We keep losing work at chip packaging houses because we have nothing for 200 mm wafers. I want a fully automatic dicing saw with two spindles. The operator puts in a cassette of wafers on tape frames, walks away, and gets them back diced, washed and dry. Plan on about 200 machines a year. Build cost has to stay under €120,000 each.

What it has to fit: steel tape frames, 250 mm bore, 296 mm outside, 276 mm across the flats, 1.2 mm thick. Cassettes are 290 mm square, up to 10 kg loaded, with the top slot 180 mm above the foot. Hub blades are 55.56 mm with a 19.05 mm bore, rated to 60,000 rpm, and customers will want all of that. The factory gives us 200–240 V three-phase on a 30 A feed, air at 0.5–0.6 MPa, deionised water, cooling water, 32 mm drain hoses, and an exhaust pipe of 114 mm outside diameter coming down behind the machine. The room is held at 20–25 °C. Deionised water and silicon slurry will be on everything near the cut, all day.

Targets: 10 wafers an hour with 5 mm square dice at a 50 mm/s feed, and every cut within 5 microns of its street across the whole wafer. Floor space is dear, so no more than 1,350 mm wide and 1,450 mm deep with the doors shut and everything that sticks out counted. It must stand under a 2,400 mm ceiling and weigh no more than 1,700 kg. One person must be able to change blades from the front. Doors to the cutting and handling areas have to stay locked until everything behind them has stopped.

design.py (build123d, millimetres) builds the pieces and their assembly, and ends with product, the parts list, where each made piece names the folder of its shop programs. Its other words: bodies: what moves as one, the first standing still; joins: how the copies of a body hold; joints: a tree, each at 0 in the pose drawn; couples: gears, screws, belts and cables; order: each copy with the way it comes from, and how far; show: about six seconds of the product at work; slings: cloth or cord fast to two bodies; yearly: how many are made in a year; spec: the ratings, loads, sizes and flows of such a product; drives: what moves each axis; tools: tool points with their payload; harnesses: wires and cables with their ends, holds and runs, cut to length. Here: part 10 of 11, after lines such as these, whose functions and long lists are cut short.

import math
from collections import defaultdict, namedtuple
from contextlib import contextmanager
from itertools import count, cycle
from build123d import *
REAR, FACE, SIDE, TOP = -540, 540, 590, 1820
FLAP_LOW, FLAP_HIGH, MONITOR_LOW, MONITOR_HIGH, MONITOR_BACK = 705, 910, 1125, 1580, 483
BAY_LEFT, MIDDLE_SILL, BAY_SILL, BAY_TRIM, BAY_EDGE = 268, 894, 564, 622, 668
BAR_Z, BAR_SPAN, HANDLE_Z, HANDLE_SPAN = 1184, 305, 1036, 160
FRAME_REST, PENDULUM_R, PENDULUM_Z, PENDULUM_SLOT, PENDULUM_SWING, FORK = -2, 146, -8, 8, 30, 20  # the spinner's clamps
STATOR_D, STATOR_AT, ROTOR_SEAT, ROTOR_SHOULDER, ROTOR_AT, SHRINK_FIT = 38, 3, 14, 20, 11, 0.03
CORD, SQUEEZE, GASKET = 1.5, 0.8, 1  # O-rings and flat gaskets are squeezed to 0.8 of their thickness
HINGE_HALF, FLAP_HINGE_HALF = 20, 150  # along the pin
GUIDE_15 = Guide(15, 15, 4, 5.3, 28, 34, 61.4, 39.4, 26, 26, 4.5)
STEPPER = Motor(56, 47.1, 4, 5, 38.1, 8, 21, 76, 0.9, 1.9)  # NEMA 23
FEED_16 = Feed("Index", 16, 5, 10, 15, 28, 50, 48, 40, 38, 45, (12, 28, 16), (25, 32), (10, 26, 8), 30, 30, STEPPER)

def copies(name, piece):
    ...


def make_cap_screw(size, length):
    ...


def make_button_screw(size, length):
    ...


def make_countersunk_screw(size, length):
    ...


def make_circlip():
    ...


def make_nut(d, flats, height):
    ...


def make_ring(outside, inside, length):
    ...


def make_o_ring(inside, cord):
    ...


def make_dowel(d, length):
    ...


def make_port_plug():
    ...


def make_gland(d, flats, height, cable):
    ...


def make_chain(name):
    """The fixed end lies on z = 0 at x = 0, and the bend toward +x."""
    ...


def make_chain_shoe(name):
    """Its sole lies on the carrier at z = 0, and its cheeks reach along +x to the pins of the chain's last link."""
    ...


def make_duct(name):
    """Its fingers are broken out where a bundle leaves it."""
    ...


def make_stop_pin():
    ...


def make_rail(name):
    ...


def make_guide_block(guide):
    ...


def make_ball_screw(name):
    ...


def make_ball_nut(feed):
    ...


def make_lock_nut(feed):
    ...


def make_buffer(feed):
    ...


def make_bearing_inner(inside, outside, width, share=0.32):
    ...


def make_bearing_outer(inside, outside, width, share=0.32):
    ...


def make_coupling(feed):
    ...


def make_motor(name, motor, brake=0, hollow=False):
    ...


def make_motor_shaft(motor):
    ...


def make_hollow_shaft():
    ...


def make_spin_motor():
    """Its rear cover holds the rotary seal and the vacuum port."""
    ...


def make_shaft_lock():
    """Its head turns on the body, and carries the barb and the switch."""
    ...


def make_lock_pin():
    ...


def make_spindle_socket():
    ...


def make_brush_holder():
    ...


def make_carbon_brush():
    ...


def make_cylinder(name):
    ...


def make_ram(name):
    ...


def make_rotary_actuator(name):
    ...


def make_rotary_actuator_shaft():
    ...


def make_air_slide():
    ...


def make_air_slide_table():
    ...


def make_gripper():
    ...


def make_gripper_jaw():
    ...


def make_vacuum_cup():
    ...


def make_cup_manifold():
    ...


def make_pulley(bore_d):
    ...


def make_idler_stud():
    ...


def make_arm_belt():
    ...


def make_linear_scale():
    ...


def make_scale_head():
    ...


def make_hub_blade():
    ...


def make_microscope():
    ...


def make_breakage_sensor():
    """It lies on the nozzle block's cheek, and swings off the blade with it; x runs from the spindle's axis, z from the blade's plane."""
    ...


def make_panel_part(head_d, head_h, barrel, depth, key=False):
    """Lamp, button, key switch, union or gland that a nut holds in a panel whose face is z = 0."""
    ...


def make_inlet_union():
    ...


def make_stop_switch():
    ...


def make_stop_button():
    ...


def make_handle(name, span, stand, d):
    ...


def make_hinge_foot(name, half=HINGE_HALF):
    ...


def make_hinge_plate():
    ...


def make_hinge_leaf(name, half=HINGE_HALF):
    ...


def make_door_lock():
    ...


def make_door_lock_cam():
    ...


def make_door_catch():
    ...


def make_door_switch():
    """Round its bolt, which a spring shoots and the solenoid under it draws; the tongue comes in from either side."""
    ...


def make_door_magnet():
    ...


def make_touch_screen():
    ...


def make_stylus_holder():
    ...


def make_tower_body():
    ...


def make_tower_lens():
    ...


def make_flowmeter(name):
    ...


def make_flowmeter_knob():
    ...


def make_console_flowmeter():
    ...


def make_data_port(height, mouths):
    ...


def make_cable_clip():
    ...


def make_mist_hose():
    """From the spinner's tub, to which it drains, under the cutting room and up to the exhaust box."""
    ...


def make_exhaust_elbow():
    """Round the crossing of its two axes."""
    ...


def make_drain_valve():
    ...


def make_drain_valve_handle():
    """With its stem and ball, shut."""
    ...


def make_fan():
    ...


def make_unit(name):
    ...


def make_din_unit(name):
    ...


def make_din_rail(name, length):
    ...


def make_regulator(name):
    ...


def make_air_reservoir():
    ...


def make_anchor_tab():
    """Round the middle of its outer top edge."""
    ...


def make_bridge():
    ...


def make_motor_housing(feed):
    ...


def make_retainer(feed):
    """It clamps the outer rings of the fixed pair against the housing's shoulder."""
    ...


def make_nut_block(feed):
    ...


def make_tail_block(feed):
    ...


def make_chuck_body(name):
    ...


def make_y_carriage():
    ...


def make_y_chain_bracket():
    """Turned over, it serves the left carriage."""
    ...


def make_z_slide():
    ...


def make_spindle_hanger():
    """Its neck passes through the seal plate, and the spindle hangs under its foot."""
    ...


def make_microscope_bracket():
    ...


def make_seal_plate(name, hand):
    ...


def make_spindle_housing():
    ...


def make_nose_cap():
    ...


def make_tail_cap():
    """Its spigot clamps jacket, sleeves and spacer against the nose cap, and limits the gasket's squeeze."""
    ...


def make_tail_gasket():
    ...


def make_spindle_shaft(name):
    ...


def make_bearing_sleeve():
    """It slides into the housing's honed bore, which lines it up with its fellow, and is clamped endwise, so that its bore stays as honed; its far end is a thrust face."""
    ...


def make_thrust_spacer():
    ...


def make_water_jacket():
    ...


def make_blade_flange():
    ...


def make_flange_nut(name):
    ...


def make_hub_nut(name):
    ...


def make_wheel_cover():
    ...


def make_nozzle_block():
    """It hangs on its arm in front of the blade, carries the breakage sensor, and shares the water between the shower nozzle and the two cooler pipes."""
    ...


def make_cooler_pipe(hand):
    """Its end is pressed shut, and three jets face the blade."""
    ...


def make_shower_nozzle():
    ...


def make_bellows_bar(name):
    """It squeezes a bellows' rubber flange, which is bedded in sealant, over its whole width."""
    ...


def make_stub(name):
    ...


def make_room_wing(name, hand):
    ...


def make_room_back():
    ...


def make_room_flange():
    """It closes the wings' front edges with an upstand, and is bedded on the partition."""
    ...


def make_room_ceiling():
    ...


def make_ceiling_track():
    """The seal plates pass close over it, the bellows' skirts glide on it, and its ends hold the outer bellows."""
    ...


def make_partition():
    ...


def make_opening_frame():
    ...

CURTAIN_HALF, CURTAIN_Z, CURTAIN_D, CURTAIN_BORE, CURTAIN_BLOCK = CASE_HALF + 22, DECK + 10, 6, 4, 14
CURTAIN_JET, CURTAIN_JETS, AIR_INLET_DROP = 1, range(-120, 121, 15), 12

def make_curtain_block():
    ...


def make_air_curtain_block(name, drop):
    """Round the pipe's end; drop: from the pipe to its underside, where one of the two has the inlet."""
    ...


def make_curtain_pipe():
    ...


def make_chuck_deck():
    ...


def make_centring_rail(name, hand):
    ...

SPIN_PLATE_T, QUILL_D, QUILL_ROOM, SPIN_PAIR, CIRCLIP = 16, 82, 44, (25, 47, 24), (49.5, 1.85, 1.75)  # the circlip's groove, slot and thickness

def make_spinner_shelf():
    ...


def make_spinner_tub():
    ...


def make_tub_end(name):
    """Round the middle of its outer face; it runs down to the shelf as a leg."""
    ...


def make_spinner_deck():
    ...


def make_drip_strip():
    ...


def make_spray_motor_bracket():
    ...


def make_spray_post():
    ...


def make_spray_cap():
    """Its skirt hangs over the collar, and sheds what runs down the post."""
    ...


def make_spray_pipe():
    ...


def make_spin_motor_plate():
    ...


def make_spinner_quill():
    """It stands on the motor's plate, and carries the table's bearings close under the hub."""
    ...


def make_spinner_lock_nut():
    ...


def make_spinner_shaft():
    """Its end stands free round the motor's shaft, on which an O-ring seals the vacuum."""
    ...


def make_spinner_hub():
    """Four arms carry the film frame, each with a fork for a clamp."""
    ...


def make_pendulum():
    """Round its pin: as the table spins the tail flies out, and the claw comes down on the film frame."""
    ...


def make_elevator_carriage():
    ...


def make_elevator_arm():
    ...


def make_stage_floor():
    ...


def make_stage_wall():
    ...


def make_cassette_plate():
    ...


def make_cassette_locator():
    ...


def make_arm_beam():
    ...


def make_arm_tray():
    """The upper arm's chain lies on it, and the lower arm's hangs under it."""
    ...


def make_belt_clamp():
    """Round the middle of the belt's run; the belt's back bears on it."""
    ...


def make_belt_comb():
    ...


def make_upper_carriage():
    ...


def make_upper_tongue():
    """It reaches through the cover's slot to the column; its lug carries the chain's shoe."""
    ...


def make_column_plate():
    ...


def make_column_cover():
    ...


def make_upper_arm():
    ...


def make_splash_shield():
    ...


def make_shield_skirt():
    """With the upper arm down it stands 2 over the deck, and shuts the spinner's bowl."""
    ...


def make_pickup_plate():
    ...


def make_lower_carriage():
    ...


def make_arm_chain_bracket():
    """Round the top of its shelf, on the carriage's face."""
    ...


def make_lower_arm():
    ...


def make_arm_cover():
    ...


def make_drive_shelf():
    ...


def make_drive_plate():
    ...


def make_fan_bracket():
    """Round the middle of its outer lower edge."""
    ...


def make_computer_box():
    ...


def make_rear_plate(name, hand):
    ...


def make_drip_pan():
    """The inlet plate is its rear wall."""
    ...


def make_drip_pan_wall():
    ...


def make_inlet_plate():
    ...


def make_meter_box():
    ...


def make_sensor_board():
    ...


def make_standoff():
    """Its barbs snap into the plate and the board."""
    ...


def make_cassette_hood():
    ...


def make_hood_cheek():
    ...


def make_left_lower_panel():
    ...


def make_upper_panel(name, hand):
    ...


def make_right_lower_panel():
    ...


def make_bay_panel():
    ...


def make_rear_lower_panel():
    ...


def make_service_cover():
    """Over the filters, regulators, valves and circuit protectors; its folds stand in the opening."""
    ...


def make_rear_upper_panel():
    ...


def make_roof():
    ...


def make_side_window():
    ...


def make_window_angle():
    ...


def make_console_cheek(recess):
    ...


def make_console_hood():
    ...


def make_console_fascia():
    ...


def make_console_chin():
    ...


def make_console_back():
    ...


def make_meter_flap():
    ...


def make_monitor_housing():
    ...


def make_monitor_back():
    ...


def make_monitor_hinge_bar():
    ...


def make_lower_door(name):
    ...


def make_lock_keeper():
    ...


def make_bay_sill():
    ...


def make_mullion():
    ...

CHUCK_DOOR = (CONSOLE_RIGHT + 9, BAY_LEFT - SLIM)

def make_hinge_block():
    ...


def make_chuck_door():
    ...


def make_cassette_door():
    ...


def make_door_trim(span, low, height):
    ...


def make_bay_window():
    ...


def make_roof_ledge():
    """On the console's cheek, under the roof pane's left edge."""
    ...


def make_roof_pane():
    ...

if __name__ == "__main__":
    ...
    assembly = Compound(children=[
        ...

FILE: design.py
        *copies("Index ball nut", make_ball_nut(FEED_16)),  # Index ball nut
        *copies("Index nut block", make_nut_block(FEED_16)),  # Index nut block
        *copies("Index motor housing", make_motor_housing(FEED_16)),  # Index motor housing
        *copies("Index pair outer", make_bearing_outer(*FEED_16.fixed, 0.45)),  # Index pair outer
        *copies("Index pair inner", make_bearing_inner(*FEED_16.fixed, 0.45)),  # Index pair inner
        *copies("Index retainer", make_retainer(FEED_16)),  # Index retainer
        *copies("Index buffer", make_buffer(FEED_16)),  # Index buffer
        *copies("Index lock nut", make_lock_nut(FEED_16)),  # Index lock nut
        *copies("Index coupling", make_coupling(FEED_16)),  # Index coupling
        *copies("Braked motor", make_motor("Braked motor", STEPPER, brake=40)),  # Braked motor
        *copies("Braked shaft", make_motor_shaft(STEPPER)),  # Braked shaft
        *copies("Index bearing inner", make_bearing_inner(*FEED_16.tail)),  # Index bearing inner
        *copies("Index bearing outer", make_bearing_outer(*FEED_16.tail)),  # Index bearing outer
        *copies("Index tail block", make_tail_block(FEED_16)),  # Index tail block
        *copies("Left wing", make_room_wing("Left wing", -1)),  # Left wing
        *copies("Right wing", make_room_wing("Right wing", 1)),  # Right wing
        *copies("Room back", make_room_back()),  # Room back
        *copies("Room ceiling", make_room_ceiling()),  # Room ceiling
        *copies("Room flange", make_room_flange()),  # Room flange
        *copies("Ceiling track", make_ceiling_track()),  # Ceiling track
        *copies("Bellows clamp bar", make_bellows_bar("Bellows clamp bar")),  # Bellows clamp bar
        *copies("Bellows nut bar", make_bellows_bar("Bellows nut bar")),  # Bellows nut bar
        *copies("Drip pan", make_drip_pan()),  # Drip pan
        *copies("Drip pan wall", make_drip_pan_wall()),  # Drip pan wall
        *copies("Bridge", make_bridge()),  # Bridge
        *copies("Bridge dowel", make_dowel(10, 50)),  # Bridge dowel
        *copies("Stepper motor", make_motor("Stepper motor", STEPPER)),  # Stepper motor
        *copies("Stepper shaft", make_motor_shaft(STEPPER)),  # Stepper shaft
        *copies("Linear scale", make_linear_scale()),  # Linear scale
        *copies("Scale head", make_scale_head()),  # Scale head
        *copies("Y carriage", make_y_carriage()),  # Y carriage
        *copies("Left seal plate", make_seal_plate("Left seal plate", 1)),  # Left seal plate
        *copies("Z rail", make_rail("Z rail")),  # Z rail
        *copies("Guide block 15", make_guide_block(GUIDE_15)),  # Guide block 15
        *copies("Z ball screw", make_ball_screw("Z ball screw")),  # Z ball screw
        *copies("Z slide", make_z_slide()),  # Z slide
        *copies("Right seal plate", make_seal_plate("Right seal plate", -1)),  # Right seal plate
        *copies("Spindle hanger", make_spindle_hanger()),  # Spindle hanger
        *copies("Spindle housing", make_spindle_housing()),  # Spindle housing
        *copies("Port plug", make_port_plug()),  # Port plug
        *copies("Nose cap", make_nose_cap()),  # Nose cap
        *copies("Bearing sleeve", make_bearing_sleeve()),  # Bearing sleeve
        *copies("Spindle shaft", make_spindle_shaft("Spindle shaft")),  # Spindle shaft
        *copies("Left-hand spindle shaft", make_spindle_shaft("Left-hand spindle shaft")),  # Left-hand spindle shaft
        *copies("Thrust spacer", make_thrust_spacer()),  # Thrust spacer
        *copies("Spindle rotor", make_ring(21, ROTOR_SEAT, 54)),  # Spindle rotor
        *copies("Water jacket", make_water_jacket()),  # Water jacket
        *copies("O-ring 41x1.5", make_o_ring(41, CORD)),  # O-ring 41x1.5
        *copies("Spindle stator", make_ring(STATOR_D + 0.04, 22, 70)),  # Spindle stator
        *copies("Tail cap", make_tail_cap()),  # Tail cap
        *copies("Tail gasket", make_tail_gasket()),  # Tail gasket
        *copies("Spindle socket", make_spindle_socket()),  # Spindle socket
        *copies("Brush holder", make_brush_holder()),  # Brush holder
        *copies("Carbon brush", make_carbon_brush()),  # Carbon brush
        *copies("Shaft lock", make_shaft_lock()),  # Shaft lock
        *copies("Lock pin", make_lock_pin()),  # Lock pin
        *copies("Blade flange", make_blade_flange()),  # Blade flange
        *copies("Left-hand blade flange", make_blade_flange()),  # Left-hand blade flange
        *copies("Flange nut", make_flange_nut("Flange nut")),  # Flange nut
        *copies("Left-hand flange nut", make_flange_nut("Left-hand flange nut")),  # Left-hand flange nut
        *copies("Hub blade", make_hub_blade()),  # Hub blade
        *copies("Hub nut", make_hub_nut("Hub nut")),  # Hub nut
        *copies("Left-hand hub nut", make_hub_nut("Left-hand hub nut")),  # Left-hand hub nut
        *copies("Wheel cover", make_wheel_cover()),  # Wheel cover
        *copies("Breakage sensor", make_breakage_sensor()),  # Breakage sensor
        *copies("Cover actuator", make_rotary_actuator("Cover actuator")),  # Cover actuator
        *copies("Cover actuator shaft", make_rotary_actuator_shaft()),  # Cover actuator shaft
        *copies("Nozzle block", make_nozzle_block()),  # Nozzle block
        *copies("Shower nozzle", make_shower_nozzle()),  # Shower nozzle
        *copies("Cooler pipe", make_cooler_pipe(1)),  # Cooler pipe
        *copies("Left cooler pipe", make_cooler_pipe(-1)),  # Left cooler pipe
        *copies("Microscope", make_microscope()),  # Microscope
        *copies("Microscope bracket", make_microscope_bracket()),  # Microscope bracket
        *copies("Y chain", make_chain("Y chain")),  # Y chain
        *copies("Y chain shoe", make_chain_shoe("Y chain")),  # Y chain shoe
        *copies("Y chain bracket", make_y_chain_bracket()),  # Y chain bracket
        *copies("Elevator carriage", make_elevator_carriage()),  # Elevator carriage
        *copies("Elevator arm", make_elevator_arm()),  # Elevator arm
        *copies("Partition", make_partition()),  # Partition
        *copies("Opening frame", make_opening_frame()),  # Opening frame
        *copies("Curtain pipe", make_curtain_pipe()),  # Curtain pipe
        *copies("Air curtain cap", make_air_curtain_block("Air curtain cap", CURTAIN_BLOCK / 2)),  # Air curtain cap
        *copies("Air curtain inlet", make_air_curtain_block("Air curtain inlet", AIR_INLET_DROP)),  # Air curtain inlet
        *copies("Curtain block", make_curtain_block()),  # Curtain block
        *copies("Bay panel", make_bay_panel()),  # Bay panel
        *copies("Stage floor", make_stage_floor()),  # Stage floor
        *copies("Stage wall", make_stage_wall()),  # Stage wall
        *copies("Cassette plate", make_cassette_plate()),  # Cassette plate
        *copies("Cassette locator", make_cassette_locator()),  # Cassette locator
        *copies("Chuck deck", make_chuck_deck()),  # Chuck deck
        *copies("Air slide", make_air_slide()),  # Air slide
        *copies("Air slide table", make_air_slide_table()),  # Air slide table
        *copies("Front centring rail", make_centring_rail("Front centring rail", 1)),  # Front centring rail
        *copies("Rear centring rail", make_centring_rail("Rear centring rail", -1)),  # Rear centring rail
        *copies("Air reservoir", make_air_reservoir()),  # Air reservoir
        *copies("Spinner shelf", make_spinner_shelf()),  # Spinner shelf
        *copies("Spinner cylinder", make_cylinder("Spinner")),  # Spinner cylinder
        *copies("Spinner ram", make_ram("Spinner")),  # Spinner ram
        *copies("Spin motor plate", make_spin_motor_plate()),  # Spin motor plate
        *copies("Spin motor", make_spin_motor()),  # Spin motor
        *copies("Spin shaft", make_hollow_shaft()),  # Spin shaft
        *copies("Spinner tub", make_spinner_tub()),  # Spinner tub
        *copies("Tub end", make_tub_end("Tub end")),  # Tub end
        *copies("Rear tub end", make_tub_end("Rear tub end")),  # Rear tub end
        *copies("Mist stub", make_stub("Mist stub")),  # Mist stub
        *copies("Mist hose", make_mist_hose()),  # Mist hose
        *copies("Tub collar", make_stub("Tub collar")),  # Tub collar
        *copies("Spray collar", make_stub("Spray collar")),  # Spray collar
        *copies("Spray motor bracket", make_spray_motor_bracket()),  # Spray motor bracket
        *copies("Spinner deck", make_spinner_deck()),  # Spinner deck
        *copies("Spray post", make_spray_post()),  # Spray post
        *copies("Spray cap", make_spray_cap()),  # Spray cap
        *copies("Spray motor", make_motor("Spray motor", STEPPER, 20)),  # Spray motor
        *copies("Spray shaft", make_motor_shaft(STEPPER)),  # Spray shaft
        *copies("Spray pipe", make_spray_pipe()),  # Spray pipe
        *copies("Drip strip", make_drip_strip()),  # Drip strip
        *copies("Spinner shaft", make_spinner_shaft()),  # Spinner shaft
        *copies("Spinner quill", make_spinner_quill()),  # Spinner quill
        *copies("Spinner pair outer", make_bearing_outer(*SPIN_PAIR, 0.45)),  # Spinner pair outer
        *copies("Spinner pair inner", make_bearing_inner(*SPIN_PAIR, 0.45)),  # Spinner pair inner
        *copies("Spinner circlip", make_circlip()),  # Spinner circlip
        *copies("Spinner lock nut", make_spinner_lock_nut()),  # Spinner lock nut
        *copies("Spinner chuck body", make_chuck_body("Spinner chuck body")),  # Spinner chuck body
        *copies("Spinner hub", make_spinner_hub()),  # Spinner hub
        *copies("Pendulum", make_pendulum()),  # Pendulum
        *copies("Pendulum pin", make_dowel(3, FORK)),  # Pendulum pin
        *copies("Computer box", make_computer_box()),  # Computer box
        *copies("Computer", make_unit("Computer")),  # Computer
        *copies("Arm beam", make_arm_beam()),  # Arm beam
        *copies("Upper arm rail", make_rail("Upper arm rail")),  # Upper arm rail
        *copies("Lower arm rail", make_rail("Lower arm rail")),  # Lower arm rail
        *copies("Stop pin", make_stop_pin()),  # Stop pin
        *copies("Belt pulley", make_pulley(STEPPER.shaft)),  # Belt pulley
        *copies("Idler stud", make_idler_stud()),  # Idler stud
        *copies("Idler pulley", make_pulley(12.1)),  # Idler pulley
        *copies("Arm belt", make_arm_belt()),  # Arm belt
        *copies("Belt clamp", make_belt_clamp()),  # Belt clamp
        *copies("Belt comb", make_belt_comb()),  # Belt comb
        *copies("Arm tray", make_arm_tray()),  # Arm tray
        *copies("Upper chain", make_chain("Upper chain")),  # Upper chain
        *copies("Upper chain shoe", make_chain_shoe("Upper chain")),  # Upper chain shoe
        *copies("Lower chain", make_chain("Lower chain")),  # Lower chain
        *copies("Lower chain shoe", make_chain_shoe("Lower chain")),  # Lower chain shoe
        *copies("Arm chain bracket", make_arm_chain_bracket()),  # Arm chain bracket
        *copies("Lower carriage", make_lower_carriage()),  # Lower carriage
        *copies("Lower cylinder", make_cylinder("Lower")),  # Lower cylinder
        *copies("Lower ram", make_ram("Lower")),  # Lower ram
        *copies("Lower arm", make_lower_arm()),  # Lower arm
        *copies("Pickup plate", make_pickup_plate()),  # Pickup plate
        *copies("Vacuum cup", make_vacuum_cup()),  # Vacuum cup
        *copies("Cup manifold", make_cup_manifold()),  # Cup manifold
        *copies("Gripper", make_gripper()),  # Gripper
        *copies("Gripper jaw", make_gripper_jaw()),  # Gripper jaw
        *copies("Upper carriage", make_upper_carriage()),  # Upper carriage
        *copies("Upper tongue", make_upper_tongue()),  # Upper tongue
        *copies("Arm cover", make_arm_cover()),  # Arm cover
        *copies("Column plate", make_column_plate()),  # Column plate
        *copies("Upper cylinder", make_cylinder("Upper")),  # Upper cylinder
        *copies("Upper ram", make_ram("Upper")),  # Upper ram
        *copies("Upper arm", make_upper_arm()),  # Upper arm
        *copies("Splash shield", make_splash_shield()),  # Splash shield
        *copies("Shield skirt", make_shield_skirt()),  # Shield skirt
        *copies("Column cover", make_column_cover()),  # Column cover
        *copies("Drive shelf", make_drive_shelf()),  # Drive shelf
        *copies("Drive plate", make_drive_plate()),  # Drive plate
        *copies("Spindle inverter", make_unit("Spindle inverter")),  # Spindle inverter
        *copies("Servo drive", make_unit("Servo drive")),  # Servo drive
        *copies("Stepper driver", make_unit("Stepper driver")),  # Stepper driver
        *copies("Standoff", make_standoff()),  # Standoff
        *copies("Sensor board", make_sensor_board()),  # Sensor board

        *copies("Fan bracket", make_fan_bracket()),  # Fan bracket
        *copies("Fan", make_fan()),  # Fan
        *copies("Cassette hood", make_cassette_hood()),  # Cassette hood
        *copies("Hood cheek", make_hood_cheek()),  # Hood cheek
        *copies("Ioniser", make_unit("Ioniser")),  # Ioniser
        *copies("Power plate", make_rear_plate("Power plate", 1)),  # Power plate
        *copies("Main breaker", make_unit("Main breaker")),  # Main breaker
        *copies("Mains filter", make_unit("Mains filter")),  # Mains filter
        *copies("Power supply", make_din_unit("Power supply")),  # Power supply
        *copies("DIN rail", make_din_rail("DIN rail", 430)),  # DIN rail
        *copies("Short DIN rail", make_din_rail("Short DIN rail", 330)),  # Short DIN rail
        *copies("Shelf duct", make_duct("Shelf duct")),  # Shelf duct
        *copies("Plate duct", make_duct("Plate duct")),  # Plate duct
        *copies("Fuse module", make_din_unit("Fuse module")),  # Fuse module
        *copies("Circuit protector", make_din_unit("Circuit protector")),  # Circuit protector
        *copies("Contactor", make_din_unit("Contactor")),  # Contactor
        *copies("Safety relay", make_din_unit("Safety relay")),  # Safety relay
        *copies("Terminal row", make_din_unit("Terminal row")),  # Terminal row
        *copies("IO module", make_din_unit("IO module")),  # IO module
        *copies("Utility plate", make_rear_plate("Utility plate", -1)),  # Utility plate
        *copies("Air regulator", make_regulator("Air regulator")),  # Air regulator
        *copies("Water regulator", make_regulator("Water regulator")),  # Water regulator
        *copies("Valve manifold", make_unit("Valve manifold")),  # Valve manifold
        *copies("Vacuum ejector", make_unit("Vacuum ejector")),  # Vacuum ejector
        *copies("Water valve", make_unit("Water valve")),  # Water valve
        *copies("Coolant manifold", make_unit("Coolant manifold")),  # Coolant manifold
        *copies("Inlet plate", make_inlet_plate()),  # Inlet plate
        *copies("Inlet union", make_inlet_union()),  # Inlet union
        *copies("Panel nut", make_nut(16, 19, 3)),  # Panel nut
        *copies("Mains gland", make_gland(25, 30, 28, 13.5)),  # Mains gland
        *copies("Meter box", make_meter_box()),  # Meter box
        *copies("Flowmeter", make_flowmeter("Flowmeter")),  # Flowmeter
        *copies("Flowmeter knob", make_flowmeter_knob()),  # Flowmeter knob
        *copies("Console flowmeter", make_console_flowmeter()),  # Console flowmeter
        *copies("Cable clip", make_cable_clip()),  # Cable clip
        *copies("Left lower panel", make_left_lower_panel()),  # Left lower panel
        *copies("Right lower panel", make_right_lower_panel()),  # Right lower panel
        *copies("Rear lower panel", make_rear_lower_panel()),  # Rear lower panel
        *copies("Service cover", make_service_cover()),  # Service cover
        *copies("USB port", make_data_port(35, [(-12, -4), (4, 12)])),  # USB port
        *copies("LAN port", make_data_port(28, [(-6, 6)])),  # LAN port
        *copies("Rear upper panel", make_rear_upper_panel()),  # Rear upper panel
        *copies("Left upper panel", make_upper_panel("Left upper panel", -1)),  # Left upper panel
        *copies("Anchor tab", make_anchor_tab()),  # Anchor tab
        *copies("Right upper panel", make_upper_panel("Right upper panel", 1)),  # Right upper panel
        *copies("Roof", make_roof()),  # Roof
        *copies("Tower body", make_tower_body()),  # Tower body
        *copies("Green lens", make_tower_lens()),  # Green lens
        *copies("Amber lens", make_tower_lens()),  # Amber lens
        *copies("Red lens", make_tower_lens()),  # Red lens
        *copies("Exhaust elbow", make_exhaust_elbow()),  # Exhaust elbow
        *copies("Drain valve", make_drain_valve()),  # Drain valve
        *copies("Drain valve handle", make_drain_valve_handle()),  # Drain valve handle
        *copies("Lock keeper", make_lock_keeper()),  # Lock keeper
        *copies("Right door", make_lower_door("Right door")),  # Right door
        *copies("Hinge foot", make_hinge_foot("Hinge foot")),  # Hinge foot
        *copies("Hinge leaf", make_hinge_leaf("Hinge leaf")),  # Hinge leaf
        *copies("Flap hinge foot", make_hinge_foot("Flap hinge foot", FLAP_HINGE_HALF)),  # Flap hinge foot
        *copies("Flap hinge leaf", make_hinge_leaf("Flap hinge leaf", FLAP_HINGE_HALF)),  # Flap hinge leaf
        *copies("Door lock", make_door_lock()),  # Door lock
        *copies("Door lock cam", make_door_lock_cam()),  # Door lock cam
        *copies("Middle door", make_lower_door("Middle door")),  # Middle door
        *copies("Door catch", make_door_catch()),  # Door catch
        *copies("Left door", make_lower_door("Left door")),  # Left door
        *copies("Window angle", make_window_angle()),  # Window angle
        *copies("Side window", make_side_window()),  # Side window
        *copies("Door switch", make_door_switch()),  # Door switch
        *copies("Roof pane", make_roof_pane()),  # Roof pane
        *copies("Roof ledge", make_roof_ledge()),  # Roof ledge
        *copies("Bay sill", make_bay_sill()),  # Bay sill
        *copies("Mullion", make_mullion()),  # Mullion
        *copies("Console left cheek", make_console_cheek(MONITOR_BACK - 2)),  # Console left cheek
        *copies("Console hood", make_console_hood()),  # Console hood
        *copies("Console fascia", make_console_fascia()),  # Console fascia
        *copies("Console chin", make_console_chin()),  # Console chin
        *copies("Console back", make_console_back()),  # Console back
        *copies("Console right cheek", make_console_cheek(MONITOR_BACK - 16)),  # Console right cheek
        *copies("Pilot lamp", make_panel_part(19, 6, 16, 30)),  # Pilot lamp
        *copies("Key switch", make_panel_part(20, 5, 16, 30, key=True)),  # Key switch
        *copies("Push button", make_panel_part(19, 5, 16, 30)),  # Push button
        *copies("Stop switch", make_stop_switch()),  # Stop switch
        *copies("Stop button", make_stop_button()),  # Stop button
        *copies("Stop switch nut", make_nut(22, 28, 5)),  # Stop switch nut
        *copies("Monitor hinge bar", make_monitor_hinge_bar()),  # Monitor hinge bar
        *copies("Monitor back", make_monitor_back()),  # Monitor back
        *copies("Touch screen", make_touch_screen()),  # Touch screen
        *copies("Monitor housing", make_monitor_housing()),  # Monitor housing
        *copies("Monitor bar", make_handle("Monitor bar", BAR_SPAN, 45, 16)),  # Monitor bar
        *copies("Stylus holder", make_stylus_holder()),  # Stylus holder
        *copies("Meter flap", make_meter_flap()),  # Meter flap
        *copies("Hinge block", make_hinge_block()),  # Hinge block
        *copies("Chuck door", make_chuck_door()),  # Chuck door
        *copies("Chuck door trim", make_door_trim(CHUCK_DOOR, MIDDLE_SILL, 53)),  # Chuck door trim
        *copies("Door handle", make_handle("Door handle", HANDLE_SPAN, 36, 16)),  # Door handle
        *copies("Door magnet", make_door_magnet()),  # Door magnet
        *copies("Cassette door", make_cassette_door()),  # Cassette door
        *copies("Cassette door trim", make_door_trim((BAY_LEFT + 2, SIDE - 2), BAY_TRIM, 48)),  # Cassette door trim
        *copies("Hinge plate", make_hinge_plate()),  # Hinge plate
        *copies("Hinge wing", make_hinge_leaf("Hinge wing")),  # Hinge wing
        *copies("Bay window", make_bay_window()),  # Bay window
        *copies("Button screw M4x6", make_button_screw(4, 6)),  # Button screw M4x6
        *copies("Button screw M4x8", make_button_screw(4, 8)),  # Button screw M4x8
        *copies("Button screw M4x10", make_button_screw(4, 10)),  # Button screw M4x10
        *copies("Button screw M4x12", make_button_screw(4, 12)),  # Button screw M4x12
        *copies("Cap screw M3x6", make_cap_screw(3, 6)),  # Cap screw M3x6
        *copies("Cap screw M3x10", make_cap_screw(3, 10)),  # Cap screw M3x10
        *copies("Cap screw M3x12", make_cap_screw(3, 12)),  # Cap screw M3x12
        *copies("Cap screw M3x20", make_cap_screw(3, 20)),  # Cap screw M3x20
        *copies("Cap screw M4x6", make_cap_screw(4, 6)),  # Cap screw M4x6
        *copies("Cap screw M4x10", make_cap_screw(4, 10)),  # Cap screw M4x10
        *copies("Cap screw M4x12", make_cap_screw(4, 12)),  # Cap screw M4x12
        *copies("Cap screw M4x16", make_cap_screw(4, 16)),  # Cap screw M4x16
        *copies("Cap screw M4x30", make_cap_screw(4, 30)),  # Cap screw M4x30
        *copies("Cap screw M5x10", make_cap_screw(5, 10)),  # Cap screw M5x10
        *copies("Cap screw M5x12", make_cap_screw(5, 12)),  # Cap screw M5x12
        *copies("Cap screw M5x16", make_cap_screw(5, 16)),  # Cap screw M5x16
        *copies("Cap screw M5x20", make_cap_screw(5, 20)),  # Cap screw M5x20
        *copies("Cap screw M5x35", make_cap_screw(5, 35)),  # Cap screw M5x35
        *copies("Cap screw M6x20", make_cap_screw(6, 20)),  # Cap screw M6x20
        *copies("Cap screw M6x25", make_cap_screw(6, 25)),  # Cap screw M6x25
        *copies("Cap screw M6x45", make_cap_screw(6, 45)),  # Cap screw M6x45
        *copies("Cap screw M10x30", make_cap_screw(10, 30)),  # Cap screw M10x30
        *copies("Cap screw M12x50", make_cap_screw(12, 50)),  # Cap screw M12x50
        *copies("Countersunk screw M3x6", make_countersunk_screw(3, 6)),  # Countersunk screw M3x6
    ])


def both_heads(y=None, z=None, turns=None):
    return {f"{axis}{n}{word}": value for axis, word, value in (("y", " axis", y), ("z", " axis", z), ("spindle ", "", turns and 360 * turns)) if value is not None for n in (1, 2)}


product = {
    "name": "Fully automatic dual-spindle dicing saw",
    "yearly": 200,
